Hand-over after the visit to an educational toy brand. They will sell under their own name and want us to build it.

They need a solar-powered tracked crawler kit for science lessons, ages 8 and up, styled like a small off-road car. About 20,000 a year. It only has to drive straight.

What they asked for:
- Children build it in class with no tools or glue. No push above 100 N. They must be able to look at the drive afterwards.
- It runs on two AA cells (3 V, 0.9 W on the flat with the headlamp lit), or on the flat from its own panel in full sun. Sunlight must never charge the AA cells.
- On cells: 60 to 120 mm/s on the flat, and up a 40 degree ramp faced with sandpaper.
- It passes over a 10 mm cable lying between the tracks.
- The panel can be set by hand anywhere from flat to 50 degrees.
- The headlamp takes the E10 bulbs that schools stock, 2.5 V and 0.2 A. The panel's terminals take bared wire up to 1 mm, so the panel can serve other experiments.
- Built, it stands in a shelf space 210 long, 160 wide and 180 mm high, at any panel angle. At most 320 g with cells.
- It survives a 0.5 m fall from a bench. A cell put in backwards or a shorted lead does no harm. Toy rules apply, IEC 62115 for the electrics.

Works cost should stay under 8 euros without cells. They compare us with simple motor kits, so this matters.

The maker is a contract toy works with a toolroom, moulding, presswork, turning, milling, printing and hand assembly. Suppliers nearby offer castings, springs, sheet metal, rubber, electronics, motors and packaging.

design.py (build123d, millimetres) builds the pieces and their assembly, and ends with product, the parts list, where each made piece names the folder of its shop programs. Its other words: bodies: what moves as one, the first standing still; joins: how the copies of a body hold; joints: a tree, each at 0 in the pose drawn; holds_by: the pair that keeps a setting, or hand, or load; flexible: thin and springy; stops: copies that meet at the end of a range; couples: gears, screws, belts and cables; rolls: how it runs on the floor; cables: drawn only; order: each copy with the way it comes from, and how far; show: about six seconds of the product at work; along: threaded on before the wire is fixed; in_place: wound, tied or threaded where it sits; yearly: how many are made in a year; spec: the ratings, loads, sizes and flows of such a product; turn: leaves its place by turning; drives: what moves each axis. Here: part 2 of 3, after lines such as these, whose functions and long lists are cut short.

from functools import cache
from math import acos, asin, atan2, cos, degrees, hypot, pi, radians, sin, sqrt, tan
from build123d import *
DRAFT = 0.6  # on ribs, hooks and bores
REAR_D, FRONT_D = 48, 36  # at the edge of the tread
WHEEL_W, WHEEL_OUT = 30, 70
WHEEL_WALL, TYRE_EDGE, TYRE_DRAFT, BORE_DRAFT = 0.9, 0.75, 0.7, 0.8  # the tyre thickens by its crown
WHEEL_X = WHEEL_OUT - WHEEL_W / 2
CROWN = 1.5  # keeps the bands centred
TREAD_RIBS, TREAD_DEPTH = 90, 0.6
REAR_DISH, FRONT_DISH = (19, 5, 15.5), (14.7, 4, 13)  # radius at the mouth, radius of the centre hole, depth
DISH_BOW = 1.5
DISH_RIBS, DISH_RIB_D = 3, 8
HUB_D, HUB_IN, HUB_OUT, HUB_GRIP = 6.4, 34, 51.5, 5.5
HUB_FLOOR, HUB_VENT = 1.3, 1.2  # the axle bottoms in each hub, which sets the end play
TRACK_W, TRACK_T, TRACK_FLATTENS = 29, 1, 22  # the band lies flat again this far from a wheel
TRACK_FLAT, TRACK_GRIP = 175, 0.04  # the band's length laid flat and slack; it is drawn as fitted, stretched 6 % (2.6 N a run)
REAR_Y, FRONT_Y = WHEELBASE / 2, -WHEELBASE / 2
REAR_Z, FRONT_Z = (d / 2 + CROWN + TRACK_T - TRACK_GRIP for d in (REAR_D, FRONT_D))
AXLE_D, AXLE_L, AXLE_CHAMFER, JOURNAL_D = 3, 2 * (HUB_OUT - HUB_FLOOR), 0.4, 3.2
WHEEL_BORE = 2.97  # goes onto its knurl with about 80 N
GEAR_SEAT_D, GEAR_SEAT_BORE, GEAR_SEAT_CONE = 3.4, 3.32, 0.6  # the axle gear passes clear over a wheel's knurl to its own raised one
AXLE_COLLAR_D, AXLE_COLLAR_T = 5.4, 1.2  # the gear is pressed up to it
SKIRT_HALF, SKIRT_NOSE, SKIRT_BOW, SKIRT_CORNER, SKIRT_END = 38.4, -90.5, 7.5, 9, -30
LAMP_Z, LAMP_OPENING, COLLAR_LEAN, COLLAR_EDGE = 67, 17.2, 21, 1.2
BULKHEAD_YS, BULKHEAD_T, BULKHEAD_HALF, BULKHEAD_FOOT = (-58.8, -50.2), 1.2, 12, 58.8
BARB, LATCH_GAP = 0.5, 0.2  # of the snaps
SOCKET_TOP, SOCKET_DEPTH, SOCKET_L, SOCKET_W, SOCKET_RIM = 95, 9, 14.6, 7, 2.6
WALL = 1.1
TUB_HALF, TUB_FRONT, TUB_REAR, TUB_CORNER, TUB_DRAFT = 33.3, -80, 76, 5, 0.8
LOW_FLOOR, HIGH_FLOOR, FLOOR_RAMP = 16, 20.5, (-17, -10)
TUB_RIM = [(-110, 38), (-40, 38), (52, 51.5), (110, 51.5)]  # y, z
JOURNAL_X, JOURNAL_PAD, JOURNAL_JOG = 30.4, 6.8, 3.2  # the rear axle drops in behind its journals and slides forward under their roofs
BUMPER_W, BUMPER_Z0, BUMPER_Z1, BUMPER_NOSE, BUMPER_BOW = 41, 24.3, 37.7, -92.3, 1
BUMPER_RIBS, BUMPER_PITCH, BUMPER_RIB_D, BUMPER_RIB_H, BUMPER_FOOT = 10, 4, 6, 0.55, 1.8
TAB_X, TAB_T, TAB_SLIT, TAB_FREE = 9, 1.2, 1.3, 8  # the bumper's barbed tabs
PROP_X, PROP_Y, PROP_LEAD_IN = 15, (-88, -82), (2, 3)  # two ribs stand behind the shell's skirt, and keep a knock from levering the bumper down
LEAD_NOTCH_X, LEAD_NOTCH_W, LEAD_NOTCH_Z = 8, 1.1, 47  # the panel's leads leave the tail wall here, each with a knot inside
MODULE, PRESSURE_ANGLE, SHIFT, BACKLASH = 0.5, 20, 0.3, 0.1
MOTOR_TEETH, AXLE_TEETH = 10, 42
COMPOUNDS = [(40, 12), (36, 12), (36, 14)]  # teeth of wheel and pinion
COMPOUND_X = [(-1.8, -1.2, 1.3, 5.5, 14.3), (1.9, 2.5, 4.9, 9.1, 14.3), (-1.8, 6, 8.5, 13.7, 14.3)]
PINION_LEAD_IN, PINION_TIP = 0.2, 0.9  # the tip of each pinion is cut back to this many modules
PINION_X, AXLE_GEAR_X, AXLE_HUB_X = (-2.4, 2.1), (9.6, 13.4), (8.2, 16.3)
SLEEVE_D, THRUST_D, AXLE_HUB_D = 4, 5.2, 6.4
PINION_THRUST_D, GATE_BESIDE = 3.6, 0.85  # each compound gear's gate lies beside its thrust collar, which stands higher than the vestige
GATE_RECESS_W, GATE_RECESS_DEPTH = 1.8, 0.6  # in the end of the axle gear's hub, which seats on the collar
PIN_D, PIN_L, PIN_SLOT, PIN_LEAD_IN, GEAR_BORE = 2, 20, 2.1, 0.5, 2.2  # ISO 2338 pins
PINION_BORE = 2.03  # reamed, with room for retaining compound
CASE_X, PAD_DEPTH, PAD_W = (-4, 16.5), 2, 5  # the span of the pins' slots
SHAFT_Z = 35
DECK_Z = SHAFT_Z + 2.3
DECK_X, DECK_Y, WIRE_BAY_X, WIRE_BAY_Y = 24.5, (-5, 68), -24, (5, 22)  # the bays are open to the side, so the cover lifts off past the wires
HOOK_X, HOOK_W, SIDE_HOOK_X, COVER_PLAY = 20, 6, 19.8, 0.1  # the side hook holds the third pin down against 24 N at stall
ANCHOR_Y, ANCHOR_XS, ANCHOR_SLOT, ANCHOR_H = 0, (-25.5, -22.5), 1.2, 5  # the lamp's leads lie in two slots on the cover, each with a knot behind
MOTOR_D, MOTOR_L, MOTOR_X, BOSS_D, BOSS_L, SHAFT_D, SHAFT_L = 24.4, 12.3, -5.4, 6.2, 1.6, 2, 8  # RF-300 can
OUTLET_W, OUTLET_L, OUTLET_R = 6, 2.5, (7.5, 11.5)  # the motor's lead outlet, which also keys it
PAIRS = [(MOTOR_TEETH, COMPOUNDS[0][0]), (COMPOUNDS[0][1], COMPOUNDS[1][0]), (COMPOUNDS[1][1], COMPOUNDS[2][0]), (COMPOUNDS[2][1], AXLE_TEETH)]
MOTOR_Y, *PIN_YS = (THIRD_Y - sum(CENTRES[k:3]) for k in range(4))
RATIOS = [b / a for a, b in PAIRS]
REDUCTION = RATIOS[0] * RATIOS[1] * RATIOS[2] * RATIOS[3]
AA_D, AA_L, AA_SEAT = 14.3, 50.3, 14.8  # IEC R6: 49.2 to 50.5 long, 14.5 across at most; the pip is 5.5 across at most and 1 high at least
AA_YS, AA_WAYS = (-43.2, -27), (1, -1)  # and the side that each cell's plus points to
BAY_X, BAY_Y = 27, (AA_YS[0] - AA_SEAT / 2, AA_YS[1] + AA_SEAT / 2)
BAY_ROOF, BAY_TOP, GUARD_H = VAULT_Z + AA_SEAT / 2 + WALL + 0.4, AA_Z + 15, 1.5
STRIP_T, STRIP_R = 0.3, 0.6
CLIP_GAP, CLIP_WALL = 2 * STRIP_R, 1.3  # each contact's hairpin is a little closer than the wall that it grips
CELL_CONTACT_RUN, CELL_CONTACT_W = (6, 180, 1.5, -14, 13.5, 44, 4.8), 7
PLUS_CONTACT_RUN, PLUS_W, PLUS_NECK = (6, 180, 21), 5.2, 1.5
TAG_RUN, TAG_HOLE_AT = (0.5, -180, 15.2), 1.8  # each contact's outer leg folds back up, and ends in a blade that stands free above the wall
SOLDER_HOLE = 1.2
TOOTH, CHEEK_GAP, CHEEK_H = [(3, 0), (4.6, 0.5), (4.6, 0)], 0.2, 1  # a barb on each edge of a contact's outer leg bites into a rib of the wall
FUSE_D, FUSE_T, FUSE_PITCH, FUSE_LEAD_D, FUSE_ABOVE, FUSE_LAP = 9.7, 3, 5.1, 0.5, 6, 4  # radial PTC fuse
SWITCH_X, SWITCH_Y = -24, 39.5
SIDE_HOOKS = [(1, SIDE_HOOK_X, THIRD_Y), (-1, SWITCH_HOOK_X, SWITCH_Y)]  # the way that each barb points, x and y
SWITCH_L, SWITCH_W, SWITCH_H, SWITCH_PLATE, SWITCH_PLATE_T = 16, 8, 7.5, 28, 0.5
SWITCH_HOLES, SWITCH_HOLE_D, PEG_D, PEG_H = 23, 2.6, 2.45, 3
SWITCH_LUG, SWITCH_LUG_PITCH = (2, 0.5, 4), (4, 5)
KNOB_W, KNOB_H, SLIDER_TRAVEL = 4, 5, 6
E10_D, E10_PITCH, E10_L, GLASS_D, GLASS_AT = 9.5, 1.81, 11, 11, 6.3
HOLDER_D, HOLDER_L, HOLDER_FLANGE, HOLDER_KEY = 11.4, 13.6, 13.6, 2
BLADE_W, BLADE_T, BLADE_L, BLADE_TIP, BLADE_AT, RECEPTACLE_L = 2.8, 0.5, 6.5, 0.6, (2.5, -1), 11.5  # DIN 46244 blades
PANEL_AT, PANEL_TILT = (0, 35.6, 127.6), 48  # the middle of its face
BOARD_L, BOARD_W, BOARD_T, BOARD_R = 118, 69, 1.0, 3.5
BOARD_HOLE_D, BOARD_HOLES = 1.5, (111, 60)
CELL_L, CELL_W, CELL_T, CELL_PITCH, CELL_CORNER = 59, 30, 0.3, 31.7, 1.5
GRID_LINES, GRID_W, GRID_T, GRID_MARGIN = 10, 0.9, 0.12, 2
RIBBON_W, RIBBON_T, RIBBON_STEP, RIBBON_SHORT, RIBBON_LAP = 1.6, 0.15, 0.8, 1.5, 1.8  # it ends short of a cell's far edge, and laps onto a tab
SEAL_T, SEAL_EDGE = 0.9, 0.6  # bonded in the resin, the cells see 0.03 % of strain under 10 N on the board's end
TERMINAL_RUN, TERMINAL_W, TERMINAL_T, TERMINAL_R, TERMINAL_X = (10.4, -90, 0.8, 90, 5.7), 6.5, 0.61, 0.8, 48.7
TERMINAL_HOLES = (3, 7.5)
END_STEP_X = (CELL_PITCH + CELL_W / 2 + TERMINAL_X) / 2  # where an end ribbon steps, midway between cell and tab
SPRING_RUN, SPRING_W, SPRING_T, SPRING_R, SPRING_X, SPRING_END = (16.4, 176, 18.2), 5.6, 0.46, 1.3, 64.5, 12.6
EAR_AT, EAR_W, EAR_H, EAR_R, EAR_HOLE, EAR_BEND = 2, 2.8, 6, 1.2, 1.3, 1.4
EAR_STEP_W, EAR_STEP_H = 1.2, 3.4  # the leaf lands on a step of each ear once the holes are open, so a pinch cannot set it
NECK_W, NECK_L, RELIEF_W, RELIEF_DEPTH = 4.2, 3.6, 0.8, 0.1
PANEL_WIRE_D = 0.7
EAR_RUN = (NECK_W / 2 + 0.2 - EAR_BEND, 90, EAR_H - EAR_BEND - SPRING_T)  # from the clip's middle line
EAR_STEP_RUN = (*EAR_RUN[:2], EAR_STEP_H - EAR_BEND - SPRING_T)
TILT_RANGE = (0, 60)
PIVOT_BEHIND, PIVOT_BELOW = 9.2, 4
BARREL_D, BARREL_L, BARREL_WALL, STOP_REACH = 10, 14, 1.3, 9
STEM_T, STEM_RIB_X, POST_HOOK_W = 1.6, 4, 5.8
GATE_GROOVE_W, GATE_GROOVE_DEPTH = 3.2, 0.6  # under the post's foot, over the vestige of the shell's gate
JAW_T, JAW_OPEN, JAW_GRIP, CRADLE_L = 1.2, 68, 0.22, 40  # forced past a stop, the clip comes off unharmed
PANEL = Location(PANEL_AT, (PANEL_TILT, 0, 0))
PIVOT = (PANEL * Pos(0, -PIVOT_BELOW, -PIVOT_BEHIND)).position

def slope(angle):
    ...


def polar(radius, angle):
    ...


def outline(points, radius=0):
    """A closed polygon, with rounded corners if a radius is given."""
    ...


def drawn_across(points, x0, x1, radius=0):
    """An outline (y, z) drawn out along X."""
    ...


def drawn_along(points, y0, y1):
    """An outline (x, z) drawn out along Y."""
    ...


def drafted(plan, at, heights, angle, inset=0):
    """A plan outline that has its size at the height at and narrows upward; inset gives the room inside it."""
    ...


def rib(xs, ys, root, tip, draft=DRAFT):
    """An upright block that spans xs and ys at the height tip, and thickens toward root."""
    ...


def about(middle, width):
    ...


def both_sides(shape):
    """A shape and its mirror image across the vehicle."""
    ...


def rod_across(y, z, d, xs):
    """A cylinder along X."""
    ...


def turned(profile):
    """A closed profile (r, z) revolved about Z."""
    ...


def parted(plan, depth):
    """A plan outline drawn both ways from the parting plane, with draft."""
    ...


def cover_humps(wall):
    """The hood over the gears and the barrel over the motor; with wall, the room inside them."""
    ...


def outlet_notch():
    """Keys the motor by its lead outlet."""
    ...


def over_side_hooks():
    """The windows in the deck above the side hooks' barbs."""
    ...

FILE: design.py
def make_gear_cover():
    top, half = DECK_Z + WALL, TUB_HALF - WALL + 0.1
    catch = HIGH_FLOOR - COVER_PLAY
    hook = [(-1.15, top), (0, top), (0.18, catch), (0.28 + BARB, catch), (0.28 + BARB, catch - 0.4), (-0.1, catch - 2.2), (-0.95, catch - 2.2)]
    with BuildPart(mode=Mode.PRIVATE) as hooks:
        for y, way in zip(DECK_Y, (-1, 1)):
            add(drawn_across([(y + way * d, z) for d, z in hook], HOOK_X - HOOK_W, HOOK_X + HOOK_W))
        add(rib(about(HOOK_X, HOOK_W), (-20, 90), top + 1, catch - 3), mode=Mode.INTERSECT)
    side_hooks = []
    for way, x, y in SIDE_HOOKS:
        with BuildPart(mode=Mode.PRIVATE) as side_hook:
            add(drawn_along([(x + way * d, z) for d, z in hook], *about(y, 2 * HOOK_W)))
            add(rib((0, way * half), about(y, HOOK_W - 0.1), top + 1, catch - 3), mode=Mode.INTERSECT)
        side_hooks.append(side_hook.part)
    with BuildPart(mode=Mode.PRIVATE) as anchor:
        add(rib((ANCHOR_XS[0] - 2.4, ANCHOR_XS[1] + 2.4), about(ANCHOR_Y, WALL), top - 0.5, top + ANCHOR_H))
        add([rib(about(x, ANCHOR_SLOT), about(ANCHOR_Y, 4), top + ANCHOR_H + 1, top + 1) for x in ANCHOR_XS], mode=Mode.SUBTRACT)
    (x0, x1), (y0, y1) = about(SWITCH_X, SWITCH_W + 1), about(SWITCH_Y, SWITCH_L)
    with BuildPart() as cover:
        with BuildSketch(Plane.XY.offset(DECK_Z)):
            bays = [(-half, y1), (x1, y1), (x1, y0), (x0, y0), (x0, WIRE_BAY_Y[1]), (WIRE_BAY_X, WIRE_BAY_Y[1]), (WIRE_BAY_X, WIRE_BAY_Y[0]), (-half, WIRE_BAY_Y[0])]
            waist = [(DECK_X, DECK_Y[0]), (DECK_X, REAR_Y - 4), (half, REAR_Y - 4)]
            add(outline([(-half, DECK_Y[0]), *waist, (half, DECK_Y[1]), (-half, DECK_Y[1]), *bays], 1.5))
        extrude(amount=WALL)
        add(cover_humps(0))
        add([cover_humps(WALL), outlet_notch(), *over_side_hooks()], mode=Mode.SUBTRACT)
        add([*both_sides(hooks.part), *side_hooks, anchor.part])
        # stubs that close the pins' slots
        for xs in ((CASE_X[0] + 0.2, CASE_X[0] + PAD_DEPTH - 0.1), (CASE_X[1] - PAD_DEPTH + 0.1, CASE_X[1] - 0.2)):
            add([rib(xs, about(y, PIN_SLOT - 0.3), DECK_Z + WALL / 2, SHAFT_Z + PIN_SLOT / 2) for y in PIN_YS])
        # fingers that fill the slots behind the rear journals, and tongues that close them above the deck
        add(both_sides(rib((JOURNAL_X + 0.1, TUB_HALF + 0.1), about(REAR_Y + JOURNAL_JOG, JOURNAL_D - 0.3), top, REAR_Z - JOURNAL_D / 2 + 0.3)))
        add(both_sides(rib((half + 0.1, TUB_HALF + 0.05), about(REAR_Y + JOURNAL_JOG, JOURNAL_D - 0.35), top, TUB_RIM[-1][1])))
        # ribs that keep the selector's plate down on its pegs
        add([rib(about(SWITCH_X, SWITCH_W - 2), about(y, 1), DECK_Z + WALL / 2, HIGH_FLOOR + WALL + SWITCH_PLATE_T + COVER_PLAY) for y in about(SWITCH_Y, SWITCH_L + 2)])
    return cover.part


def make_bumper():
    half, height = BUMPER_W / 2, BUMPER_Z1 - BUMPER_Z0
    inside = SKIRT_NOSE - 0.45
    wall_out, wall_in = TUB_FRONT - 0.2, TUB_FRONT + WALL + 0.05
    with BuildSketch(mode=Mode.PRIVATE) as plate:
        with BuildLine():
            bow = SKIRT_BOW * (half / SKIRT_HALF) ** 2
            front = ThreePointArc((-half, BUMPER_NOSE + BUMPER_BOW), (0, BUMPER_NOSE), (half, BUMPER_NOSE + BUMPER_BOW))
            back = ThreePointArc((-half, inside + bow), (0, inside), (half, inside + bow))
            Line(front @ 0, back @ 0)
            Line(front @ 1, back @ 1)
        make_face()
    tab = [(TAB_X - TAB_T, wall_out - 1), (TAB_X, wall_out - 1), (TAB_X, wall_in), (TAB_X + 0.1 + BARB, wall_in), (TAB_X + 0.1 + BARB, wall_in + 0.4), (TAB_X - 0.3, wall_in + 2.6), (TAB_X - TAB_T, wall_in + 2.6)]
    front, prop_top, (back, down) = PROP_Y[0], BUMPER_Z1 - 3, PROP_LEAD_IN
    with BuildPart(mode=Mode.PRIVATE) as prop:
        add(rib(about(PROP_X, WALL), PROP_Y, BUMPER_Z0 + 0.5, prop_top))
        add(drawn_across([(front - back, prop_top - 2 * down), (front + 2 * back, prop_top + down), (front - back, prop_top + down)], 0, half), mode=Mode.SUBTRACT)
    with BuildPart() as bumper:
        with BuildSketch(Plane.XY.offset(BUMPER_Z0)):
            add(plate.sketch)
            with Locations((0, BUMPER_NOSE + BUMPER_BOW + 0.1)):
                Rectangle(BUMPER_W, wall_out - BUMPER_NOSE - BUMPER_BOW - 0.1, align=(Align.CENTER, Align.MIN))
            with Locations(*((side * x, wall_out) for side in (1, -1) for x in (TAB_X + TAB_SLIT / 2, TAB_X - TAB_T - TAB_SLIT / 2))):
                Rectangle(TAB_SLIT, 2 * TAB_FREE, mode=Mode.SUBTRACT)
            with Locations((0, wall_out)):
                RectangleRounded(2 * (TAB_X - TAB_T - TAB_SLIT), 7, 1)
            add([outline([(side * x, y) for x, y in tab]) for side in (1, -1)])
        extrude(amount=BUMPER_FOOT)
        add(drafted(plate.sketch, BUMPER_Z0, (BUMPER_Z0, BUMPER_Z1), DRAFT))
        add(both_sides(prop.part))
        for k in range(BUMPER_RIBS):
            x = (k - (BUMPER_RIBS - 1) / 2) * BUMPER_PITCH
            face = BUMPER_NOSE + BUMPER_BOW * (x / half) ** 2
            with BuildPart(mode=Mode.PRIVATE) as bead:
                with Locations((x, face - BUMPER_RIB_H + BUMPER_RIB_D / 2, BUMPER_Z0)):
                    Cone(BUMPER_RIB_D / 2, BUMPER_RIB_D / 2 - height * slope(DRAFT), height - 0.2, align=(Align.CENTER, Align.CENTER, Align.MIN))
                fillet(bead.edges().sort_by(Axis.Z)[-1], 1.2)
                split(bisect_by=Plane.XZ.offset(-face - 0.5))
            add(bead.part)
    return bumper.part


# ================================================================ wheels, tracks and axles
def dish_ribs(dish, inset):
    """The almond-shaped ribs that lie down a wheel's dish; with inset, their hollows."""
    mouth, hole, depth = dish
    top, foot = Vector(mouth, 0, WHEEL_W / 2), Vector(hole, 0, WHEEL_W / 2 - depth)
    along = (top - foot).normalized()
    reach, girth = 0.55 * (top - foot).length - 2 * inset, DISH_RIB_D / 2 - inset
    centre = (top + foot) / 2 + Vector(along.Z, 0, -along.X) * (DISH_BOW + 1)
    with BuildPart(mode=Mode.PRIVATE) as almond:
        with BuildSketch(Plane(centre, along, (0, 1, 0))):
            with BuildLine():
                arc = ThreePointArc((-reach, 0), (0, -girth), (reach, 0))
                Line(arc @ 0, arc @ 1)
            make_face()
        revolve(axis=Axis(centre, along))
    return [Rot(0, 0, 360 * k / DISH_RIBS) * almond.part for k in range(DISH_RIBS)]


def wheel(d, dish, ribs):
    """A dished wheel about Z, its crown at Z = 0 and its outer face toward +Z."""
    mouth, hole, depth = dish
    face, t, lean = WHEEL_W / 2, WHEEL_WALL, slope(TYRE_DRAFT)
    hub_in, hub_out, bottom = HUB_IN - WHEEL_X, HUB_OUT - WHEEL_X, WHEEL_W / 2 - depth
    tyre_in = d / 2 - (TREAD_DEPTH if ribs else 0) - TYRE_EDGE
    chord = Vector(mouth - hole, depth).normalized()
    middle, out = Vector((mouth + hole) / 2, face - depth / 2), Vector(chord.Y, -chord.X)
    with BuildPart(mode=Mode.PRIVATE) as bowl:
        with BuildSketch(Plane.XZ):
            with BuildLine():
                ThreePointArc((mouth, face), middle + out * DISH_BOW, (hole, bottom))
                Polyline((hole, bottom), (hole - 0.1, hub_out), (0, hub_out), (0, face + 1), (mouth, face + 1), (mouth, face))
            make_face()
        revolve(axis=Axis.Z)
        add(dish_ribs(dish, 0), mode=Mode.SUBTRACT)
    with BuildPart(mode=Mode.PRIVATE) as back:
        with BuildSketch(Plane.XZ):
            with BuildLine():
                start, end = (mouth + 0.5 * t, face - 1.3), (hole + t, bottom - 0.6 * t)
                ThreePointArc(start, middle + out * (DISH_BOW + t), end)
                Polyline(end, (hole + t - 0.1, hub_out - 1.3), (HUB_D / 2 + 0.2, hub_out - 1.3), (HUB_D / 2, hub_in), (HUB_D / 2, hub_in - 1), (tyre_in + (-face - hub_in + 1) * lean, hub_in - 1), (tyre_in - (WHEEL_W - 1.3) * lean, face - 1.3), start)
            make_face()
        revolve(axis=Axis.Z)
    with BuildPart() as part:
        if ribs:
            for z, r in ((-face, d / 2), (0, d / 2 + CROWN), (face, d / 2)):
                with BuildSketch(Plane.XY.offset(z)):
                    Polygon(*(polar(r - sunk, 360 * (k + share) / ribs) for k in range(ribs) for share, sunk in ((-0.2, 0), (0.2, 0), (0.5, TREAD_DEPTH))), align=None)
            loft()
        else:
            with BuildSketch(Plane.XZ):
                with BuildLine():
                    ThreePointArc((d / 2, -face), (d / 2 + CROWN, 0), (d / 2, face))
                    Polyline((d / 2, face), (0, face), (0, -face), (d / 2, -face))
                make_face()
            revolve(axis=Axis.Z)
        with Locations((0, 0, hub_in)):
            Cylinder(HUB_D, 10, align=(Align.CENTER, Align.CENTER, Align.MIN))
        add([bowl.part, back.part, *dish_ribs(dish, t)], mode=Mode.SUBTRACT)
        r, end, vent = WHEEL_BORE / 2, hub_out - HUB_FLOOR, HUB_VENT / 2
        wide = r + (end - HUB_GRIP - hub_in) * slope(BORE_DRAFT)  # the bore tapers in to its grip on the knurl
        add(turned([(0, hub_in), (wide + 0.4, hub_in), (wide, hub_in + 0.6), (r, end - HUB_GRIP), (r, end), (vent, end), (vent, hub_out), (0, hub_out)]), mode=Mode.SUBTRACT)
    return part.part


def make_rear_wheel():
    return wheel(REAR_D, REAR_DISH, TREAD_RIBS)


def make_front_wheel():
    return wheel(FRONT_D, FRONT_DISH, 0)


def track_outline(lift, out):
    """The band's path (y, z) at one place across its width: lift above the treads' edges, and out from its inside."""
    wheels = [(Vector(REAR_Y, REAR_Z), REAR_D / 2), (Vector(FRONT_Y, FRONT_Z), FRONT_D / 2)]
    line = wheels[0][0] - wheels[1][0]
    rake, spread = degrees(atan2(line.Y, line.X)), degrees(asin((REAR_D - FRONT_D) / 2 / line.length))
    with BuildSketch(mode=Mode.PRIVATE) as path:
        with BuildLine():
            ends = []
            for side in (1, -1):
                normal = Vector(polar(1, rake + side * (90 + spread)))
                a, b = (centre + normal * (r + lift + out) for centre, r in wheels)
                way = (b - a).normalized()
                settle = normal * (CROWN / 2 - lift)
                p, q = a + way * TRACK_FLATTENS + settle, b - way * TRACK_FLATTENS + settle
                Bezier(a, a + way * 7, p - way * 7, p)
                Line(p, q)
                Bezier(q, q + way * 7, b - way * 7, b)
                ends.append((a, b))
            for k, ((centre, r), angle) in enumerate(zip(wheels, (rake, rake + 180))):
                ThreePointArc(ends[0][k], centre + Vector(polar(r + lift + out, angle)), ends[1][k])
        make_face()
    return path.sketch


def track_body(out):
    """All that the band's inside (out = 0) or outside encloses; Z runs across the band."""
    edge = CROWN * (1 - (TRACK_W / WHEEL_W) ** 2)
    with BuildPart(mode=Mode.PRIVATE) as body:
        loft([Pos(0, 0, z) * track_outline(lift, out - TRACK_GRIP) for z, lift in ((-TRACK_W / 2, edge), (0, CROWN), (TRACK_W / 2, edge))])
    return body.part


def make_track():
    with BuildPart() as track:
        add(track_body(TRACK_T))
        add(track_body(0), mode=Mode.SUBTRACT)
    return track.part


def make_front_axle():
    """Knurled where the wheels are pressed on."""
    # the rolled knurls are drawn at the wire's diameter
    with BuildPart() as axle:
        Cylinder(AXLE_D / 2, AXLE_L)
        chamfer(axle.edges().filter_by(GeomType.CIRCLE), AXLE_CHAMFER)
    return axle.part


def gear_seat():
    """The profile (r, z) of the rear axle's collar and raised seat."""
    (z0, z1), r, seat, collar = AXLE_HUB_X, AXLE_D / 2, GEAR_SEAT_D / 2, AXLE_COLLAR_D / 2
    return [(r, z0 - AXLE_COLLAR_T), (collar, z0 - AXLE_COLLAR_T), (collar, z0), (seat, z0), (seat, z1 - 2 * GEAR_SEAT_CONE), (r, z1 - GEAR_SEAT_CONE)]


def make_rear_axle():
    """As the front axle, with a collar and a third, raised knurl for the axle gear."""
    profile = gear_seat()
    with BuildPart() as axle:
        add(make_front_axle())
        add(turned([(0, profile[0][1]), *profile, (0, profile[-1][1])]))
    return axle.part


# ================================================================ gears and motor (each about Z, which lies along the vehicle's X)
def teeth(count, shift):
    """An involute gear's outline, with a tooth on +X."""
    pitch = MODULE * count / 2
    base, root = pitch * cos(radians(PRESSURE_ANGLE)), pitch + MODULE * (shift - 1.25)
    tip = pitch + MODULE * (shift + (PINION_TIP if shift > 0 else 1))
    involute = lambda r: tan(acos(min(base / r, 1))) - acos(min(base / r, 1))
    thick = MODULE * (pi / 2 + 2 * shift * slope(PRESSURE_ANGLE)) - BACKLASH / 2
    half = lambda r: degrees(thick / (2 * pitch) + involute(pitch) - involute(r))
    low = max(base, root)
    with BuildLine(mode=Mode.PRIVATE) as tooth:
        for side in (-1, 1):
            ThreePointArc(*(polar(r, side * half(r)) for r in (low, (low + tip) / 2, tip)))
            if low > root:
                Line(polar(root, side * half(low)), polar(low, side * half(low)))
        Line(polar(tip, -half(tip)), polar(tip, half(tip)))
        Line(polar(root, half(low)), polar(root, 360 / count - half(low)))
    return Face(Wire([edge.rotate(Axis.Z, 360 * k / count) for k in range(count) for edge in tooth.edges()]))


def hub(d, root, end):
    """A round boss that is d across at its end."""
    return turned([(0, root), (d / 2 + abs(end - root) * slope(DRAFT), root), (d / 2, end), (0, end)])


def press_bore(z0, z1):
    """A hole for the axle's raised knurl, with a lead-in at both ends."""
    r = GEAR_SEAT_BORE / 2
    return turned([(0, z0), (r + 0.2, z0), (r, z0 + 0.3), (r, z1 - 0.3), (r + 0.2, z1), (0, z1)])


def running_bore(z0, waist, z1):
    """A gear's bore, closest where it carries the load, between wheel and pinion."""
    r = GEAR_BORE / 2
    return turned([(0, z0), (r + (waist - z0) * slope(DRAFT), z0), (r, waist), (r + (z1 - waist) * slope(DRAFT), z1), (0, z1)])


def compound_gear(k):
    start, wheel_at, pinion_at, pinion_end, end = COMPOUND_X[k]
    with BuildPart() as gear:
        extrude(Pos(0, 0, wheel_at) * teeth(COMPOUNDS[k][0], -SHIFT), amount=pinion_at - wheel_at, dir=(0, 0, 1))
        extrude(Pos(0, 0, pinion_at) * teeth(COMPOUNDS[k][1], SHIFT), amount=pinion_end - pinion_at, dir=(0, 0, 1))
        add(hub(THRUST_D if wheel_at - start < 1 else SLEEVE_D, wheel_at, start))
        add(hub(PINION_THRUST_D if end - pinion_end < 1 else SLEEVE_D, pinion_end, end))
        add(running_bore(start, pinion_at, end), mode=Mode.SUBTRACT)
    return gear.part


def make_first_gear():
    return compound_gear(0)


def make_second_gear():
    return compound_gear(1)


def make_third_gear():
    return compound_gear(2)


def make_axle_gear():
    (z0, z1), web = AXLE_GEAR_X, 1.6
    rim = MODULE * AXLE_TEETH / 2 - 2.4
    with BuildPart() as gear:
        extrude(Pos(0, 0, z0) * teeth(AXLE_TEETH, -SHIFT), amount=z1 - z0, dir=(0, 0, 1))
        for face, way in ((z0, 1), (z1, -1)):  # cored from both sides, the web in the middle
            floor = face + way * (z1 - z0 - web) / 2
            add(turned([(0, face), (rim, face), (rim - 0.2, floor), (0, floor)]), mode=Mode.SUBTRACT)
        add([hub(AXLE_HUB_D, (z0 + z1) / 2, end) for end in AXLE_HUB_X])
        add(press_bore(*AXLE_HUB_X), mode=Mode.SUBTRACT)
        add(rib((0, AXLE_HUB_D), about(0, GATE_RECESS_W), AXLE_HUB_X[0] - 1, AXLE_HUB_X[0] + GATE_RECESS_DEPTH), mode=Mode.SUBTRACT)
    return gear.part


def make_pinion():
    with BuildPart() as pinion:
        extrude(Pos(0, 0, PINION_X[0]) * teeth(MOTOR_TEETH, SHIFT), amount=PINION_X[1] - PINION_X[0], dir=(0, 0, 1))
        with Locations(Plane((0, 0, PINION_X[0]), z_dir=(0, 0, -1))):
            CounterSinkHole(PINION_BORE / 2, PINION_BORE / 2 + PINION_LEAD_IN, counter_sink_angle=90)
    return pinion.part


def gear_turns():
    """How far the pinion and each compound gear stand turned, so that all teeth mesh with the axle gear at 0."""
    places = [(y, SHAFT_Z) for y in (MOTOR_Y, *PIN_YS)] + [(REAR_Y, REAR_Z)]
    turns = [0]
    for k in (3, 2, 1, 0):
        small, large = PAIRS[k]
        line = degrees(atan2(places[k][1] - places[k + 1][1], places[k][0] - places[k + 1][0]))
        turns.insert(0, (line + 180 + 180 / small + (line - turns[0]) * large / small) % (360 / small))
    return turns[:4]


def make_gear_pin():
    with BuildPart() as pin:
        Cylinder(PIN_D / 2, PIN_L, align=(Align.CENTER, Align.CENTER, Align.MIN))
        chamfer(pin.edges().filter_by(GeomType.CIRCLE), 0.2)
    return pin.part


def make_motor():
    """The can, its front face at Z = 0; the lead outlet is toward +Y."""
    with BuildPart() as motor:
        Cylinder(MOTOR_D / 2, MOTOR_L, align=(Align.CENTER, Align.CENTER, Align.MAX))
        fillet(motor.edges().sort_by(Axis.Z)[-1], 0.8)
        Cylinder(BOSS_D / 2, BOSS_L, align=(Align.CENTER, Align.CENTER, Align.MIN))
        with Locations((0, sum(OUTLET_R) / 2, -MOTOR_L)):
            Box(OUTLET_W, OUTLET_R[1] - OUTLET_R[0], OUTLET_L, align=(Align.CENTER, Align.CENTER, Align.MAX))
        with Locations((0, 0, 1 - MOTOR_L)):
            Cylinder(SHAFT_D / 2 + 0.02, MOTOR_L + BOSS_L, align=(Align.CENTER, Align.CENTER, Align.MIN), mode=Mode.SUBTRACT)
        with BuildSketch():
            with PolarLocations(8.5, 6):
                Circle(0.8)  # mounting holes, unused
        extrude(amount=-1.5, mode=Mode.SUBTRACT)
    return motor.part


def make_motor_shaft():
    with BuildPart() as shaft:
        with Locations((0, 0, SHAFT_L)):
            Cylinder(SHAFT_D / 2, SHAFT_L + MOTOR_L - 1.1, align=(Align.CENTER, Align.CENTER, Align.MAX))
        chamfer(shaft.edges().sort_by(Axis.Z)[-1], 0.2)
    return shaft.part


# ================================================================ contacts and selector
def bent_strip(run, width, t=STRIP_T, radius=STRIP_R):
    """A strip that starts along +X with its underside at Z = 0; a positive angle folds it up."""
    at, heading = Vector(0, 0), 0
    with BuildPart(mode=Mode.PRIVATE) as strip:
        with BuildSketch(Plane.XZ):
            with BuildLine():
                Line(at, at + Vector(0, t))
                for k, size in enumerate(run):
                    up = Vector(polar(1, heading + 90))
                    if k % 2 == 0:
                        step = Vector(polar(size, heading))
                        Line(at, at + step)
                        Line(at + up * t, at + up * t + step)
                        at += step
                    else:
                        reach = radius + t if size > 0 else -radius
                        centre = at + up * reach
                        for r in (reach, reach - t):
                            ThreePointArc(*(centre - Vector(polar(r, heading + 90 + size * share)) for share in (0, 0.5, 1)))
                        heading += size
                        at = centre - Vector(polar(reach, heading + 90))
                Line(at, at + Vector(polar(t, heading + 90)))
            make_face()
        extrude(amount=width / 2, both=True)
    return strip.part


def hairpin(run):
    """A contact that clips over a wall. Its outer leg has a barb on each edge, and folds back into a blade with a solder hole."""
    tip, layer = TAG_RUN[2] - TAG_RUN[0], -STRIP_T - 2 * STRIP_R
    with BuildPart() as contact:
        add([bent_strip(run, CELL_CONTACT_W), bent_strip(TAG_RUN, CELL_CONTACT_W).mirror(Plane.YZ)])
        for side in (1, -1):
            extrude(outline([(x, side * (CELL_CONTACT_W / 2 + y)) for x, y in TOOTH]), amount=STRIP_T, dir=(0, 0, 1))
        with BuildSketch(Plane.XY.offset(layer)):
            with Locations((tip - BLADE_L, 0)):
                Rectangle(BLADE_L + 1, CELL_CONTACT_W + 1, align=(Align.MIN, Align.CENTER))
            add(outline([(tip - x, y) for x, y in blade_outline()]), mode=Mode.SUBTRACT)
            with Locations((tip - TAG_HOLE_AT, 0)):
                Circle(SOLDER_HOLE / 2)
        extrude(amount=2 * STRIP_T, both=True, mode=Mode.SUBTRACT)
    return contact.part


def blade_outline():
    """A DIN 46244 blade, from its chamfered tip back."""
    half = [(BLADE_L, BLADE_W / 2), (BLADE_TIP, BLADE_W / 2), (0, BLADE_W / 2 - BLADE_TIP)]
    return [*half, *((x, -y) for x, y in reversed(half))]


def make_cell_contact():
    """The leaf for a cell's minus end."""
    return hairpin(CELL_CONTACT_RUN)


def make_plus_contact():
    """A flat tongue, which lies on the wall between two shoulders."""
    with BuildPart() as contact:
        add(hairpin(PLUS_CONTACT_RUN))
        with Locations(*((PLUS_CONTACT_RUN[0] - PLUS_NECK, side * (PLUS_W / 2 + 1), CLIP_GAP) for side in (1, -1))):
            Box(PLUS_CONTACT_RUN[2], 2, 1, align=(Align.MAX, Align.CENTER, Align.MIN), mode=Mode.SUBTRACT)
    return contact.part


def make_switch():
    """The selector's case: its plate lies on Z = 0, and its six lugs point up."""
    with BuildPart() as switch:
        with BuildSketch():
            RectangleRounded(SWITCH_W, SWITCH_PLATE, 2)
            with GridLocations(0, SWITCH_HOLES, 1, 2):
                Circle(SWITCH_HOLE_D / 2, mode=Mode.SUBTRACT)
        extrude(amount=SWITCH_PLATE_T)
        Box(SWITCH_W, SWITCH_L, SWITCH_H, align=(Align.CENTER, Align.CENTER, Align.MIN))
        Box(KNOB_W + 0.1, KNOB_W + SLIDER_TRAVEL, SWITCH_H / 2, align=(Align.CENTER, Align.CENTER, Align.MIN), mode=Mode.SUBTRACT)
        with Locations((0, 0, SWITCH_H)), GridLocations(*SWITCH_LUG_PITCH, 2, 3):
            Box(*SWITCH_LUG, align=(Align.CENTER, Align.CENTER, Align.MIN))
        with BuildSketch(Plane.XZ):
            with Locations(*((x, SWITCH_H + SWITCH_LUG[2] - 1.2) for x in about(0, SWITCH_LUG_PITCH[0]))):
                Circle(SOLDER_HOLE / 2)
        extrude(amount=SWITCH_L, both=True, mode=Mode.SUBTRACT)
    return switch.part


def make_slider():
    """The selector's knob."""
    with BuildPart() as slider:
        with Locations((0, 0, -KNOB_H)):
            Box(KNOB_W, KNOB_W, KNOB_H + SWITCH_H / 2 - 0.05, align=(Align.CENTER, Align.CENTER, Align.MIN))
        chamfer(slider.edges().group_by(Axis.Z)[0], 0.4)
    return slider.part


def make_fuse():
    """A disc with two leads along X, spread to lie on the blades of two contacts: it is the link between the cells."""
    near, far = FUSE_PITCH / 2, (AA_YS[1] - AA_YS[0]) / 2
    with BuildPart() as fuse:
        Cylinder(FUSE_D / 2, FUSE_T)
        fillet(fuse.edges().filter_by(GeomType.CIRCLE), 1.2)
        for side in (1, -1):
            with BuildLine():
                FilletPolyline(*((x, side * y, 0) for x, y in ((2, near), (FUSE_ABOVE - 1, near), (FUSE_ABOVE, far), (FUSE_ABOVE + FUSE_LAP, far))), radius=0.8)
            with BuildSketch(Plane((2, side * near, 0), z_dir=(1, 0, 0))):
                Circle(FUSE_LEAD_D / 2)
            sweep()
    return fuse.part


def make_aa_cell():
    r = AA_D / 2
    with BuildPart() as cell:
        add(turned([(0, 0), (r - 0.4, 0), (r, 0.5), (r, AA_L - 1.7), (r - 0.4, AA_L - 1.2), (2.55, AA_L - 1.2), (2.55, AA_L), (0, AA_L)]))
    return cell.part


# ================================================================ lamp (about Z, which points ahead; Z = 0 is the front bulkhead)
def make_lamp_holder():
    r, latch = HOLDER_D / 2, BULKHEAD_YS[0] - BULKHEAD_YS[1] - BULKHEAD_T - 0.1 - LATCH_GAP
    with BuildPart() as holder:
        add(turned([(0, -HOLDER_L), (r - 0.4, -HOLDER_L), (r, 0.4 - HOLDER_L), (r, 0), (HOLDER_FLANGE / 2, 0), (HOLDER_FLANGE / 2, 1.2), (E10_D / 2, 1.2), (E10_D / 2, 1.2 - E10_L), (0, 1.2 - E10_L)]))
        add(drawn_across([(r - 0.5, latch), (r + 0.1 + BARB, latch), (r + 0.1 + BARB, latch - 0.4), (r - 0.5, latch - 3.2)], -1.2, 1.2))
        with Locations((0, -r, 0)):
            Box(HOLDER_KEY, 1.6, HOLDER_L - 1, align=(Align.CENTER, Align.CENTER, Align.MAX))
        with Locations(*((side * BLADE_AT[0], BLADE_AT[1], -HOLDER_L) for side in (1, -1))):
            Box(BLADE_T, BLADE_W, BLADE_L, align=(Align.CENTER, Align.CENTER, Align.MAX))
    return holder.part


def receptacle(blade):
    """Pushes onto a blade of that thickness, its mouth at Z = 0; the lead is crimped in its barrel."""
    with BuildPart() as part:
        Box(1.7, BLADE_W + 1, BLADE_L, align=(Align.CENTER, Align.CENTER, Align.MAX))
        Cylinder(0.8, RECEPTACLE_L, align=(Align.CENTER, Align.CENTER, Align.MAX))
        Box(blade - 0.04, BLADE_W + 0.2, BLADE_L - 0.3, align=(Align.CENTER, Align.CENTER, Align.MAX), mode=Mode.SUBTRACT)
    return part.part


def make_receptacle():
    return receptacle(BLADE_T)


def make_cell_receptacle():
    return receptacle(STRIP_T)

def make_bulb():
    with BuildPart() as bulb:
        add(turned([(0, 1.2 - E10_L), (1.6, 1.2 - E10_L), (E10_D / 2, 3.2 - E10_L), (E10_D / 2, 2), (3.8, 2.6), (3.8, 5), (0, 5)]))
        with Locations((0, 0, 1.2 + GLASS_AT)):
            Sphere(GLASS_D / 2)
    return bulb.part


# ================================================================ panel and its mount
def make_panel_board():
    with BuildPart() as board:
        with BuildSketch():
            RectangleRounded(BOARD_L, BOARD_W, BOARD_R)
            with GridLocations(*BOARD_HOLES, 2, 2):
                Circle(BOARD_HOLE_D / 2, mode=Mode.SUBTRACT)
            with Locations(*((side * (TERMINAL_X + x), 0) for x in TERMINAL_HOLES for side in (1, -1))):
                Circle(SOLDER_HOLE / 2, mode=Mode.SUBTRACT)  # plated: solder runs through tab and board, and anchors the land
        extrude(amount=BOARD_T)
    return board.part


@cache
def make_solar_cell():
    wafer, finger = CELL_T - GRID_T, [(-GRID_W / 2, 0), (GRID_W / 2, 0), (0, GRID_T - 0.01)]
    top, pitch = CELL_L / 2 - GRID_MARGIN, CELL_W / (GRID_LINES + 1)
    with BuildPart() as cell:
        Box(CELL_W, CELL_L, wafer, align=(Align.CENTER, Align.CENTER, Align.MIN))
        chamfer(cell.edges().filter_by(Axis.Z).sort_by_distance((CELL_W, CELL_L, 0))[0], CELL_CORNER)
        # the fingers that gather the current, the line that links their upper ends, and the bus bar
        add([drawn_along([((k - (GRID_LINES - 1) / 2) * pitch + x, wafer + z) for x, z in finger], 0.3 - CELL_L / 2, top) for k in range(GRID_LINES)])
        add(drawn_across([(top + y, wafer + z * 1.05) for y, z in finger], 1 - CELL_W / 2, CELL_W / 2 - 1))
        Box(CELL_W - 1, RIBBON_W, CELL_T, align=(Align.CENTER, Align.CENTER, Align.MIN))
    return cell.part


def ribbon(left, right):
    """A length of tabbing ribbon that steps at X = 0; left and right give each end's reach and the height that it lies on."""
    line = [(-left[0], left[1]), (-RIBBON_STEP / 2, left[1]), (RIBBON_STEP / 2, right[1]), right]
    with BuildPart() as strip:
        add(drawn_along([*line, *((x, z + RIBBON_T) for x, z in reversed(line))], *about(0, RIBBON_W)))
    return strip.part


def make_ribbon():
    """From the back of one cell to the face of the next; it steps in the middle of their gap."""
    reach = (CELL_PITCH + CELL_W) / 2 - RIBBON_SHORT
    return ribbon((reach, 0), (reach, RIBBON_T + CELL_T))


def make_minus_ribbon():
    """From the minus tab to the face of the first cell."""
    return ribbon((TERMINAL_X + RIBBON_LAP - END_STEP_X, TERMINAL_T), (END_STEP_X - CELL_PITCH + CELL_W / 2 - RIBBON_SHORT, RIBBON_T + CELL_T))


def make_plus_ribbon():
    """From the back of the last cell to the plus tab."""
    return ribbon((END_STEP_X - CELL_PITCH + CELL_W / 2 - RIBBON_SHORT, 0), (TERMINAL_X + RIBBON_LAP - END_STEP_X, TERMINAL_T))


def make_panel_seal():
    """Clear resin, poured over the board's face: it beds the cells, and seals them with their ribbons and the roots of the tabs."""
    with BuildPart() as seal:
        with BuildSketch():
            RectangleRounded(BOARD_L, BOARD_W, BOARD_R)
        extrude(amount=SEAL_T)
        fillet(seal.edges().group_by(Axis.Z)[-1], SEAL_EDGE)
        with GridLocations(*BOARD_HOLES, 2, 2):
            Cylinder(BOARD_HOLE_D / 2, 3 * SEAL_T, mode=Mode.SUBTRACT)
        add([Pos(x, 0, RIBBON_T) * make_solar_cell() for x in CELL_XS], mode=Mode.SUBTRACT)
        add([Pos(x, 0, 0) * make_ribbon() for x in about(0, CELL_PITCH)], mode=Mode.SUBTRACT)
        add([Pos(-END_STEP_X, 0, 0) * make_minus_ribbon(), Pos(END_STEP_X, 0, 0) * make_plus_ribbon()], mode=Mode.SUBTRACT)
        add(both_sides(Pos(TERMINAL_X, 0, 0) * bent_strip(TERMINAL_RUN, TERMINAL_W, TERMINAL_T, TERMINAL_R)), mode=Mode.SUBTRACT)
    return seal.part


@cache
def make_terminal_tab():
    with BuildPart() as tab:
        add(bent_strip(TERMINAL_RUN, TERMINAL_W, TERMINAL_T, TERMINAL_R))
        with Locations(*((x, 0, 0) for x in TERMINAL_HOLES)):
            Cylinder(SOLDER_HOLE / 2, 2, mode=Mode.SUBTRACT)
    return tab.part


def make_spring_clip():
    """A Fahnestock clip: the leaf is pressed down between two ears, and lifts the wire against their holes."""
    ear_foot = EAR_RUN[0]
    with BuildPart(mode=Mode.PRIVATE) as ear:
        with Locations(Plane((EAR_AT, 0, 0), (0, 1, 0), (0, 0, 1))):
            add(bent_strip(EAR_RUN, EAR_W, SPRING_T, EAR_BEND))
        fillet(ear.edges().filter_by(Axis.Y).group_by(Axis.Z)[-1], EAR_R)
        with Locations(Plane.XZ), Locations((EAR_AT, EAR_H - EAR_W / 2)):
            Cylinder(EAR_HOLE / 2, 10, mode=Mode.SUBTRACT)
        with Locations(Plane((EAR_AT + (EAR_W + EAR_STEP_W) / 2, 0, 0), (0, 1, 0), (0, 0, 1))):
            add(bent_strip(EAR_STEP_RUN, EAR_STEP_W, SPRING_T, EAR_BEND))
    with BuildPart() as clip:
        add(bent_strip(SPRING_RUN, SPRING_W, SPRING_T, SPRING_R))
        for side in (1, -1):  # reliefs beside the ears, and the leaf's neck
            with Locations((EAR_AT + EAR_STEP_W / 2, side * (ear_foot - RELIEF_DEPTH + 2), 0)):
                Box(EAR_W + EAR_STEP_W + 2 * RELIEF_W, 4, 3 * SPRING_T, mode=Mode.SUBTRACT)
            with Locations((EAR_AT, side * (NECK_W / 2 + 2), EAR_H - 2)):
                Box(NECK_L, 4, 3, mode=Mode.SUBTRACT)
        add([ear.part, ear.part.mirror(Plane.XZ)])
    return clip.part


def make_cradle():
    """A C-clip under a plate, drawn along Z; the barrel's axis is at the origin, and +Y points to the board."""
    inner, face = BARREL_D / 2 - JAW_GRIP, PIVOT_BEHIND - BOARD_T
    outer, mouth = inner + JAW_T, -90 - sum(TILT_RANGE) / 2
    with BuildSketch(mode=Mode.PRIVATE) as section:
        Circle(outer)
        with Locations((PIVOT_BELOW, face)):
            Rectangle(CRADLE_L, JAW_T, align=(Align.CENTER, Align.MAX))
        Rectangle(3, face - 0.5, align=(Align.CENTER, Align.MIN))
        Circle(inner, mode=Mode.SUBTRACT)
        Polygon((0, 0), polar(12, mouth - JAW_OPEN), polar(12, mouth), polar(12, mouth + JAW_OPEN), align=None, mode=Mode.SUBTRACT)
    with BuildPart() as cradle:
        add(parted(section.sketch, BARREL_L / 2 - 0.15))
    return cradle.part


def make_post():
    """The barrel's axis is X; Y is up, and the mould parts at Z = 0."""
    seat, end = SOCKET_TOP - PIVOT.Z, BARREL_L / 2
    catch, leg = seat - SOCKET_DEPTH - LATCH_GAP, SOCKET_L / 2 - 0.05
    deep, down, foot = SOCKET_W / 2 - 0.05, BARREL_D / 2 + JAW_T, seat - SOCKET_DEPTH  # the ribs taper in to clear the jaws, and fit the socket snugly, so the hooks carry no bending
    back = PIVOT_BEHIND - BOARD_T - 0.02  # each flange has two shoulders, which the board meets at the ends of the tilt
    steep = Vector(back - 0.05, STOP_REACH).rotate(Axis.Z, TILT_RANGE[1])
    cam = [(back - 0.1, -STOP_REACH), *(polar(back, TILT_RANGE[1] * k / 2) for k in range(3)), (steep.X, steep.Y), (-6.5, 3), (-6.8, 0), (-5, -5)]
    hook = [(leg - WALL, seat + 0.5), (leg, seat + 0.5), (leg, catch), (leg + 0.05 + BARB, catch), (leg + 0.05 + BARB, catch - 0.4), (leg - 0.3, catch - 2.6), (leg - WALL, catch - 2.6)]
    with BuildPart(mode=Mode.PRIVATE) as flange:
        add(drawn_across(cam, end - 1, end + 3, 0.8))
        with BuildSketch(mode=Mode.PRIVATE) as slab:
            with Locations((end + 0.75, 0)):
                Rectangle(1.5, 30)
        add(parted(slab.sketch, 14), mode=Mode.INTERSECT)
    with BuildPart(mode=Mode.PRIVATE) as stiffener:
        add(drawn_across([(0, 0), (-down, deep), (foot + 1, deep), (foot, deep - 0.5), (foot, 0.5 - deep), (foot + 1, -deep), (-down, -deep)], 0, end))
        with BuildSketch(mode=Mode.PRIVATE) as slab:
            with Locations((STEM_RIB_X, 0)):
                Rectangle(STEM_T, 80)
        add(parted(slab.sketch, 6), mode=Mode.INTERSECT)
    with BuildPart() as post:
        add(rod_across(0, 0, BARREL_D, (-end - 0.5, end + 0.5)))
        add([*both_sides(flange.part), *both_sides(stiffener.part)])
        stem = [(end - 0.5, 0), (end + 1, seat + 0.5), (STEM_RIB_X, seat + 0.5), (STEM_RIB_X, foot)]
        extrude(outline([*stem, *((-x, y) for x, y in reversed(stem))]), amount=STEM_T / 2, both=True)
        wide = leg + SOCKET_RIM
        add(parted(outline([(-wide, seat), (wide, seat), (wide, seat + 1.5), (-wide, seat + 1.5)]), deep + SOCKET_RIM))
        add(rib(about(0, GATE_GROOVE_W), (seat - 1, seat + GATE_GROOVE_DEPTH), -deep - SOCKET_RIM - 1, -deep), mode=Mode.SUBTRACT)
        with BuildSketch():
            add([outline([(side * x, y) for x, y in hook]) for side in (1, -1)])
        extrude(amount=POST_HOOK_W / 2, both=True)
        add(barrel_bore(), mode=Mode.SUBTRACT)
    return post.part


def barrel_bore(out=BARREL_L / 2 + 2):
    r, start = BARREL_D / 2 - BARREL_WALL, -BARREL_L / 2 - 2
    return Rot(0, 90, 0) * turned([(0, start), (r - 0.1, start), (r - 0.1 + (out - start) * slope(DRAFT), out), (0, out)])


# ================================================================ places
def on_axis(x, y, z, turn=0, side=1):
    """For a piece built about Z: its axis along X (or -X), turned from +Y toward +Z."""
    return Location(Plane((x, y, z), (0, *polar(1, turn)), (side, 0, 0)))


def over_wall(side, y):
    """For a hairpin contact on the bay's end wall of that side; its long leg is inside."""
    return Location(Plane((side * (BAY_X + (CLIP_WALL + CLIP_GAP) / 2 + STRIP_T), y, BAY_TOP - CELL_CONTACT_RUN[0]), (0, 0, 1), (-side, 0, 0)))


def on_tag(y):
    """For a receptacle on one of the two blades that the pack ends in."""
    return Location(Plane((-TAG_X, y, TAG_TOP - BLADE_L + 0.4), (1, 0, 0), (0, 0, -1)))


def on_blade(side):
    return LAMP * Pos(side * BLADE_AT[0], BLADE_AT[1], -HOLDER_L - 0.4)


SWITCH = Pos(SWITCH_X, SWITCH_Y, HIGH_FLOOR + WALL)
SLIDER = SWITCH * Pos(0, -SLIDER_TRAVEL / 2, 0)  # set to the cells
LAMP = Location(Plane((0, BULKHEAD_YS[0] - 0.1, LAMP_Z), (1, 0, 0), (0, -1, 0)))
CELL_XS = [k * CELL_PITCH for k in (-1, 0, 1)]
SIDES = (-1, 1)
PIP_X = BAY_X + (CLIP_WALL - CLIP_GAP) / 2 - STRIP_T  # the face of a plus contact
TAG_X, TAG_TOP = BAY_X + (CLIP_WALL + CLIP_GAP) / 2 + 1.5 * STRIP_T + 2 * STRIP_R, BAY_TOP - CELL_CONTACT_RUN[0] + TAG_RUN[2] - TAG_RUN[0]
FUSE = on_axis(TAG_X - (STRIP_T + FUSE_LEAD_D) / 2, sum(AA_YS) / 2, TAG_TOP + FUSE_ABOVE, -90)
SPRING_Z = -(TERMINAL_RUN[2] + 2 * TERMINAL_R + TERMINAL_T) - SPRING_T  # each clip's base lies under its tab


# ================================================================ wiring
def lead(finish, *points, d=1.0):
    """A wire in the chassis through points; at each it heads from the point before toward the next."""
    points = [Vector(p) for p in points]
    ways = [(points[min(k + 1, len(points) - 1)] - points[max(k - 1, 0)]).normalized() for k in range(len(points))]
    return {"d": d, "finish": finish, "through": [["chassis", list(p), list(way)] for p, way in zip(points, ways)]}


COIL = [(-65, 49, 133), (-63.5, 54, 124.5), (-61.5, 60, 115), (-56.5, 67, 103.5), (-46, 76, 85)]  # the middle of each turn
COIL_R, COIL_PLANE = 4.3, Plane((0, 0, 0), (-1, 1, 0), (2, 2, -3))
COIL_TAIL = [(-48.5, 73, 89.5), (-48.5, 79, 85), (-38.5, 83, 81), (-31.5, 83, 78.5), (-31, 86, 73), (-29.5, 90, 66.5), (-21, 93, 62), (-12, 92, 54)]


def panel_lead(side, *inside):
    """From a spring clip, loosely coiled down to the tail, through its notch in the chassis and on to the selector."""
    # the plus lead mirrors the minus lead
    ear = lambda x: (PANEL * Pos(side * x, SPRING_END - EAR_AT, SPRING_Z + EAR_H - (EAR_W - EAR_HOLE + PANEL_WIRE_D) / 2)).position
    centres = [Vector(centre) for centre in COIL]
    coil = []
    for k in range(-1, 6 * (len(COIL) - 1) - 2):
        turn = min(max(k // 6, 0), len(COIL) - 2)
        coil.append(centres[turn] + (centres[turn + 1] - centres[turn]) * (k / 6 - turn) + COIL_PLANE.from_local_coords(polar(COIL_R, 60 * k)))
    outside = [(-side * x, y, z) for x, y, z in (*coil, *COIL_TAIL)]
    # a knot inside the notch takes any pull; it is drawn as plain wire
    notch = [(side * LEAD_NOTCH_X, TUB_REAR + y, LEAD_NOTCH_Z) for y in (7, 3, -1, -4)]
    behind = [(PANEL * Pos(side * (SPRING_X - x), SPRING_END - y, SPRING_Z + z)).position for x, y, z in ((4.8, 2.4, 2.7), (3.6, 3, -0.6))]
    wire = lead("black plastic", ear(SPRING_X + 3.2), ear(SPRING_X - 1.5), ear(SPRING_X - 2.8), *behind, *outside, *notch, *inside, d=PANEL_WIRE_D)
    for point in wire["through"][:5]:
        point[0] = "panel"
    return wire


def lug(pole, throw, side=1):
    """From above, down to the hole of a selector's lug, on its front (-1) or back. pole: plus (1) or minus; throw: cells (-1), load (0) or panel."""
    x, y = SWITCH_X + pole * SWITCH_LUG_PITCH[0] / 2, SWITCH_Y + throw * SWITCH_LUG_PITCH[1] + side * (SWITCH_LUG[1] + 1) / 2
    return [(x, y, DECK_Z + 1), (x, y, SWITCH.position.Z + SWITCH_H + SWITCH_LUG[2] - 1.2)]


def cell_tag(y):
    top = (on_tag(y) * Pos(0, 0, -RECEPTACLE_L)).position
    return [top + step for step in ((0, 0, -0.1), (0, 0.1, 1), (0.4, 1.3, 3.6), (1.2, 4.6, 5.3))]


def motor_tag(way):
    x, y, z = MOTOR_X - MOTOR_L - OUTLET_L, MOTOR_Y + way * 1.5, SHAFT_Z + sum(OUTLET_R) / 2
    return [(x, y, z), (x - 1, y, z), (x - 4, y + 1, z + 0.5), (x - 7 + way * 1.2, y + 5.5, z + 2.5)]


def lamp_lead(finish, side, slot, *onward):
    """From a blade of the holder, through a loop under the canopy, to the anchor on the gear cover and on to the selector.
    The loop lets the shell lie beside the chassis; the knot behind the anchor is drawn as plain wire."""
    tag = [(on_blade(side) * Pos(0, 0, -RECEPTACLE_L - z)).position for z in (-0.1, 4)]
    x, z = side * BLADE_AT[0], DECK_Z + WALL + 1.5
    loop = [(x, -8, 66), (x, 14, 66), (x - 2, 26, 72), (x - 5, 16, 80), (x - 8, 2, 72), (x - 11, -8, 60), (slot + 2, -12, 49), (slot, -9, z + 1.5)]
    return lead(finish, *tag, *loop, *((slot, ANCHOR_Y + y, z) for y in (-4, 0, 3)), *onward)


MINUS_Y, PLUS_Y = AA_YS
YELLOW, GREY, DARK, STEEL = "#ece00c plastic", "#39414c plastic", "#25272b plastic", "nickel"
MOTOR = "RF-300 low-current DC motor 3 V 3500 rpm 0.1 A"
SELECTOR = "slide switch, 2 poles, on-off-on with detents of 3 to 5 N, 1 A 30 V, solder lugs"
MOTOR_RPM, MOTOR_RATED, MOTOR_STALL, GEAR_EFFICIENCY = 3500, 0.00048, 0.0025, 0.65


def made(name, material, finish, **more):
    return {name: {"folder": name.lower().replace(" ", "_"), "material": material, "finish": finish, **more}}


def hinge(name, body, y, z, **more):
    return {"name": name, "type": "hinge", "on": "chassis", "moves": body, "at": [0, y, z], "axis": [1, 0, 0], **more}


def put(*copies, way=(0, 0, 1), travel=40):
    return {"put": list(copies), "from": list(way), "travel": travel}


def numbered(name, count):
    return [f"{name}-{k + 1}" for k in range(count)]


GEARS = ["First gear", "Second gear", "Third gear"]
RIBBONS = ["Minus ribbon-1", *numbered("Ribbon", 2), "Plus ribbon-1"]
STRING = ["Terminal tab-1", *numbered("Solar cell", 3), "Terminal tab-2"]  # each ribbon joins two neighbours
NORMAL = (0, -sin(radians(PANEL_TILT)), cos(radians(PANEL_TILT)))  # of the panel's face
CLIP_ON = (0, *polar(1, 90 + PANEL_TILT - sum(TILT_RANGE) / 2))

product = {
    "name": "Solar-powered tracked crawler kit",
    "yearly": 20000,
    "pieces": {
        **made("Shell", "ABS", YELLOW),
        **made("Chassis", "ABS", DARK),
        **made("Gear cover", "ABS", DARK),
        **made("Cell door", "ABS", DARK),
        **made("Bumper", "ABS", "#41464c plastic"),
        **made("Rear wheel", "PP", GREY),
        **made("Front wheel", "PP", GREY),
        **made("Rear axle", "cold-heading steel C10C", "zinc steel"),
        **made("Front axle", "cold-heading steel C10C", "zinc steel"),
        **made("Pinion", "brass C360", "brass"),
        **made("First gear", "acetal (POM)", "white plastic"),
        **made("Second gear", "PA6", "white plastic"),
        **made("Third gear", "acetal (POM)", "white plastic"),
        **made("Axle gear", "PA6", "white plastic"),
        **made("Cell contact", "phosphor bronze", STEEL, flexible=True),
        **made("Plus contact", "phosphor bronze", STEEL, flexible=True),
        **made("Post", "ABS", GREY),
        **made("Cradle", "ABS", GREY, flexible=True),
        **made("Panel board", "FR4", "#cfd0b8 plastic"),
        **made("Terminal tab", "brass C260", STEEL),
        **made("Spring clip", "phosphor bronze", STEEL, flexible=True),
        "Track": {"bought": f"flat rubber band {TRACK_FLAT} x 30 x {TRACK_T}", "finish": "black rubber", "material": "rubber NR", "grams": 11.5, "flexible": True},
        "Fuse": {"bought": "resettable PTC fuse, radial, 0.65 A hold, 1.3 A trip", "finish": "#c9a13a plastic", "material": "HDPE", "grams": 0.4},
        "Receptacle": {"bought": "crimp receptacle clip for a 2.8 x 0.5 blade", "finish": "tin", "material": "brass C260", "grams": 0.2},
        "Cell receptacle": {"bought": "crimp receptacle clip for a 2.8 x 0.3 blade", "finish": "tin", "material": "brass C260", "grams": 0.2},
        "Switch": {"bought": SELECTOR, "finish": "zinc steel", "material": "steel", "grams": 2},
        "Slider": {"bought": SELECTOR, "finish": "black plastic", "material": "acetal (POM)", "grams": 0.2},
        **{name: {"bought": f"tinned copper tabbing ribbon {RIBBON_W} x {RIBBON_T}, cut from the reel", "finish": "tin", "material": "copper", "grams": grams}
           for name, grams in (("Ribbon", 0.13), ("Minus ribbon", 0.07), ("Plus ribbon", 0.07))},
        "Panel seal": {"bought": "clear epoxy potting resin for solar panels", "finish": "clear", "material": "resin", "grams": 6.8},
        "Gear pin": {"bought": f"ISO2338 {PIN_D}x{PIN_L}"},
        "AA cell": {"bought": "CELL AA", "grams": 23},
        "Motor": {"bought": MOTOR, "finish": "zinc steel", "material": "steel", "grams": 21.5},
        "Motor shaft": {"bought": MOTOR, "finish": "steel", "material": "steel", "grams": 0.5},
        "Solar cell": {"bought": "silicon solar cell 30 x 59, 0.5 V 0.45 A", "finish": "#11142e plastic", "material": "silicon", "grams": 1.1},
        "Lamp holder": {"bought": "snap-in E10 lamp holder with 2.8 blades", "finish": "white plastic", "material": "PA6", "grams": 2,
                        "threads": [{"male": False, "d": E10_D, "pitch": E10_PITCH, "from": [0, 0, 1.2], "to": [0, 0, 1.2 - E10_L]}]},
        "Bulb": {"bought": "E10 bulb 2.5 V 0.2 A", "finish": "clear", "material": "glass", "grams": 1.5,
                 "threads": [{"male": True, "d": E10_D, "pitch": E10_PITCH, "from": [0, 0, 2], "to": [0, 0, 3.2 - E10_L]}]},
    },
    "bodies": {
        "chassis": ["Chassis-1"],
        "rear wheels": ["Rear axle-1", "Axle gear-1", *numbered("Rear wheel", 2)],
        "front wheels": ["Front axle-1", *numbered("Front wheel", 2)],
        **{gear.lower(): [f"{gear}-1"] for gear in GEARS},
        "rotor": ["Motor shaft-1", "Pinion-1"],
        "slider": ["Slider-1"],
        "panel": ["Panel board-1", "Cradle-1", "Panel seal-1", *numbered("Solar cell", 3), *RIBBONS, *numbered("Terminal tab", 2), *numbered("Spring clip", 2)],
    },
    "joins": [
        *([copy, "Chassis-1", "snap"] for copy in ("Shell-1", "Gear cover-1", "Bumper-1", "Cell door-1")),
        # each contact's hairpin grips its wall
        *([copy, "Chassis-1", "clamp"] for copy in (*numbered("Cell contact", 2), *numbered("Plus contact", 2))),
        *(["Fuse-1", copy, "solder"] for copy in ("Plus contact-1", "Cell contact-2")),
        ["Cell receptacle-1", "Cell contact-1", "clamp"],
        ["Cell receptacle-2", "Plus contact-2", "clamp"],
        *([copy, "Lamp holder-1", "clamp"] for copy in numbered("Receptacle", 2)),
        ["Post-1", "Shell-1", "snap"],
        ["Lamp holder-1", "Shell-1", "snap"],
        *([copy, "Rear axle-1", "press"] for copy in ("Axle gear-1", *numbered("Rear wheel", 2))),
        *([copy, "Front axle-1", "press"] for copy in numbered("Front wheel", 2)),
        ["Pinion-1", "Motor shaft-1", "glue"],  # retaining compound, at the factory
        ["Cradle-1", "Panel board-1", "glue"],
        *([copy, "Panel board-1", "solder"] for copy in numbered("Terminal tab", 2)),
        *([copy, end, "solder"] for k, copy in enumerate(RIBBONS) for end in STRING[k:k + 2]),
        *(["Panel seal-1", copy, "glue"] for copy in ("Panel board-1", *numbered("Solar cell", 3))),
        *([a, b, "solder"] for a, b in zip(numbered("Spring clip", 2), numbered("Terminal tab", 2))),
    ],
    "joints": [
        hinge("drive", "rear wheels", REAR_Y, REAR_Z),
        hinge("idler", "front wheels", FRONT_Y, FRONT_Z),
        *(hinge(gear.lower(), gear.lower(), y, SHAFT_Z) for gear, y in zip(GEARS, PIN_YS)),
        hinge("rotor", "rotor", MOTOR_Y, SHAFT_Z),
        hinge("tilt", "panel", PIVOT.Y, PIVOT.Z, range=[a - PANEL_TILT for a in TILT_RANGE], holds_by=["Cradle-1", "Post-1"]),
        {"name": "selector", "type": "slide", "on": "chassis", "moves": "slider", "at": list(SLIDER.position), "axis": [0, 1, 0], "range": [0, SLIDER_TRAVEL], "holds_by": ["Slider-1", "Switch-1"]},
    ],
    "stops": [
        *({"joint": "tilt", "at": a - PANEL_TILT, "between": ["Panel board-1", "Post-1"]} for a in TILT_RANGE),
        *({"joint": "selector", "at": at, "between": ["Slider-1", "Switch-1"]} for at in (0, SLIDER_TRAVEL)),
    ],
    "couples": [
        {"follows": "third gear", "drive": "drive", "ratio": -RATIOS[3], "between": ["Third gear-1", "Axle gear-1"]},
        {"follows": "second gear", "drive": "third gear", "ratio": -RATIOS[2], "between": ["Second gear-1", "Third gear-1"]},
        {"follows": "first gear", "drive": "second gear", "ratio": -RATIOS[1], "between": ["First gear-1", "Second gear-1"]},
        {"follows": "rotor", "drive": "first gear", "ratio": -RATIOS[0], "between": ["Pinion-1", "First gear-1"]},
        {"follows": "idler", "drive": "drive", "between": ["Front wheel-1", "Rear wheel-1"], "belt": "Track-1"},
        {"follows": "idler", "drive": "drive", "between": ["Front wheel-2", "Rear wheel-2"], "belt": "Track-2"},
    ],
    "drives": [{"joint": "drive", "by": ["Motor-1", "Motor shaft-1"], "rated": round(MOTOR_RATED * REDUCTION * GEAR_EFFICIENCY, 3),
                "peak": round(MOTOR_STALL * REDUCTION * GEAR_EFFICIENCY, 3), "speed": round(6 * MOTOR_RPM / REDUCTION)}],
    "rolls": {"along": [0, -1, 0], "wheels": [["drive", "Rear wheel-1"], ["idler", "Front wheel-1"]], "driven_by": "drive"},
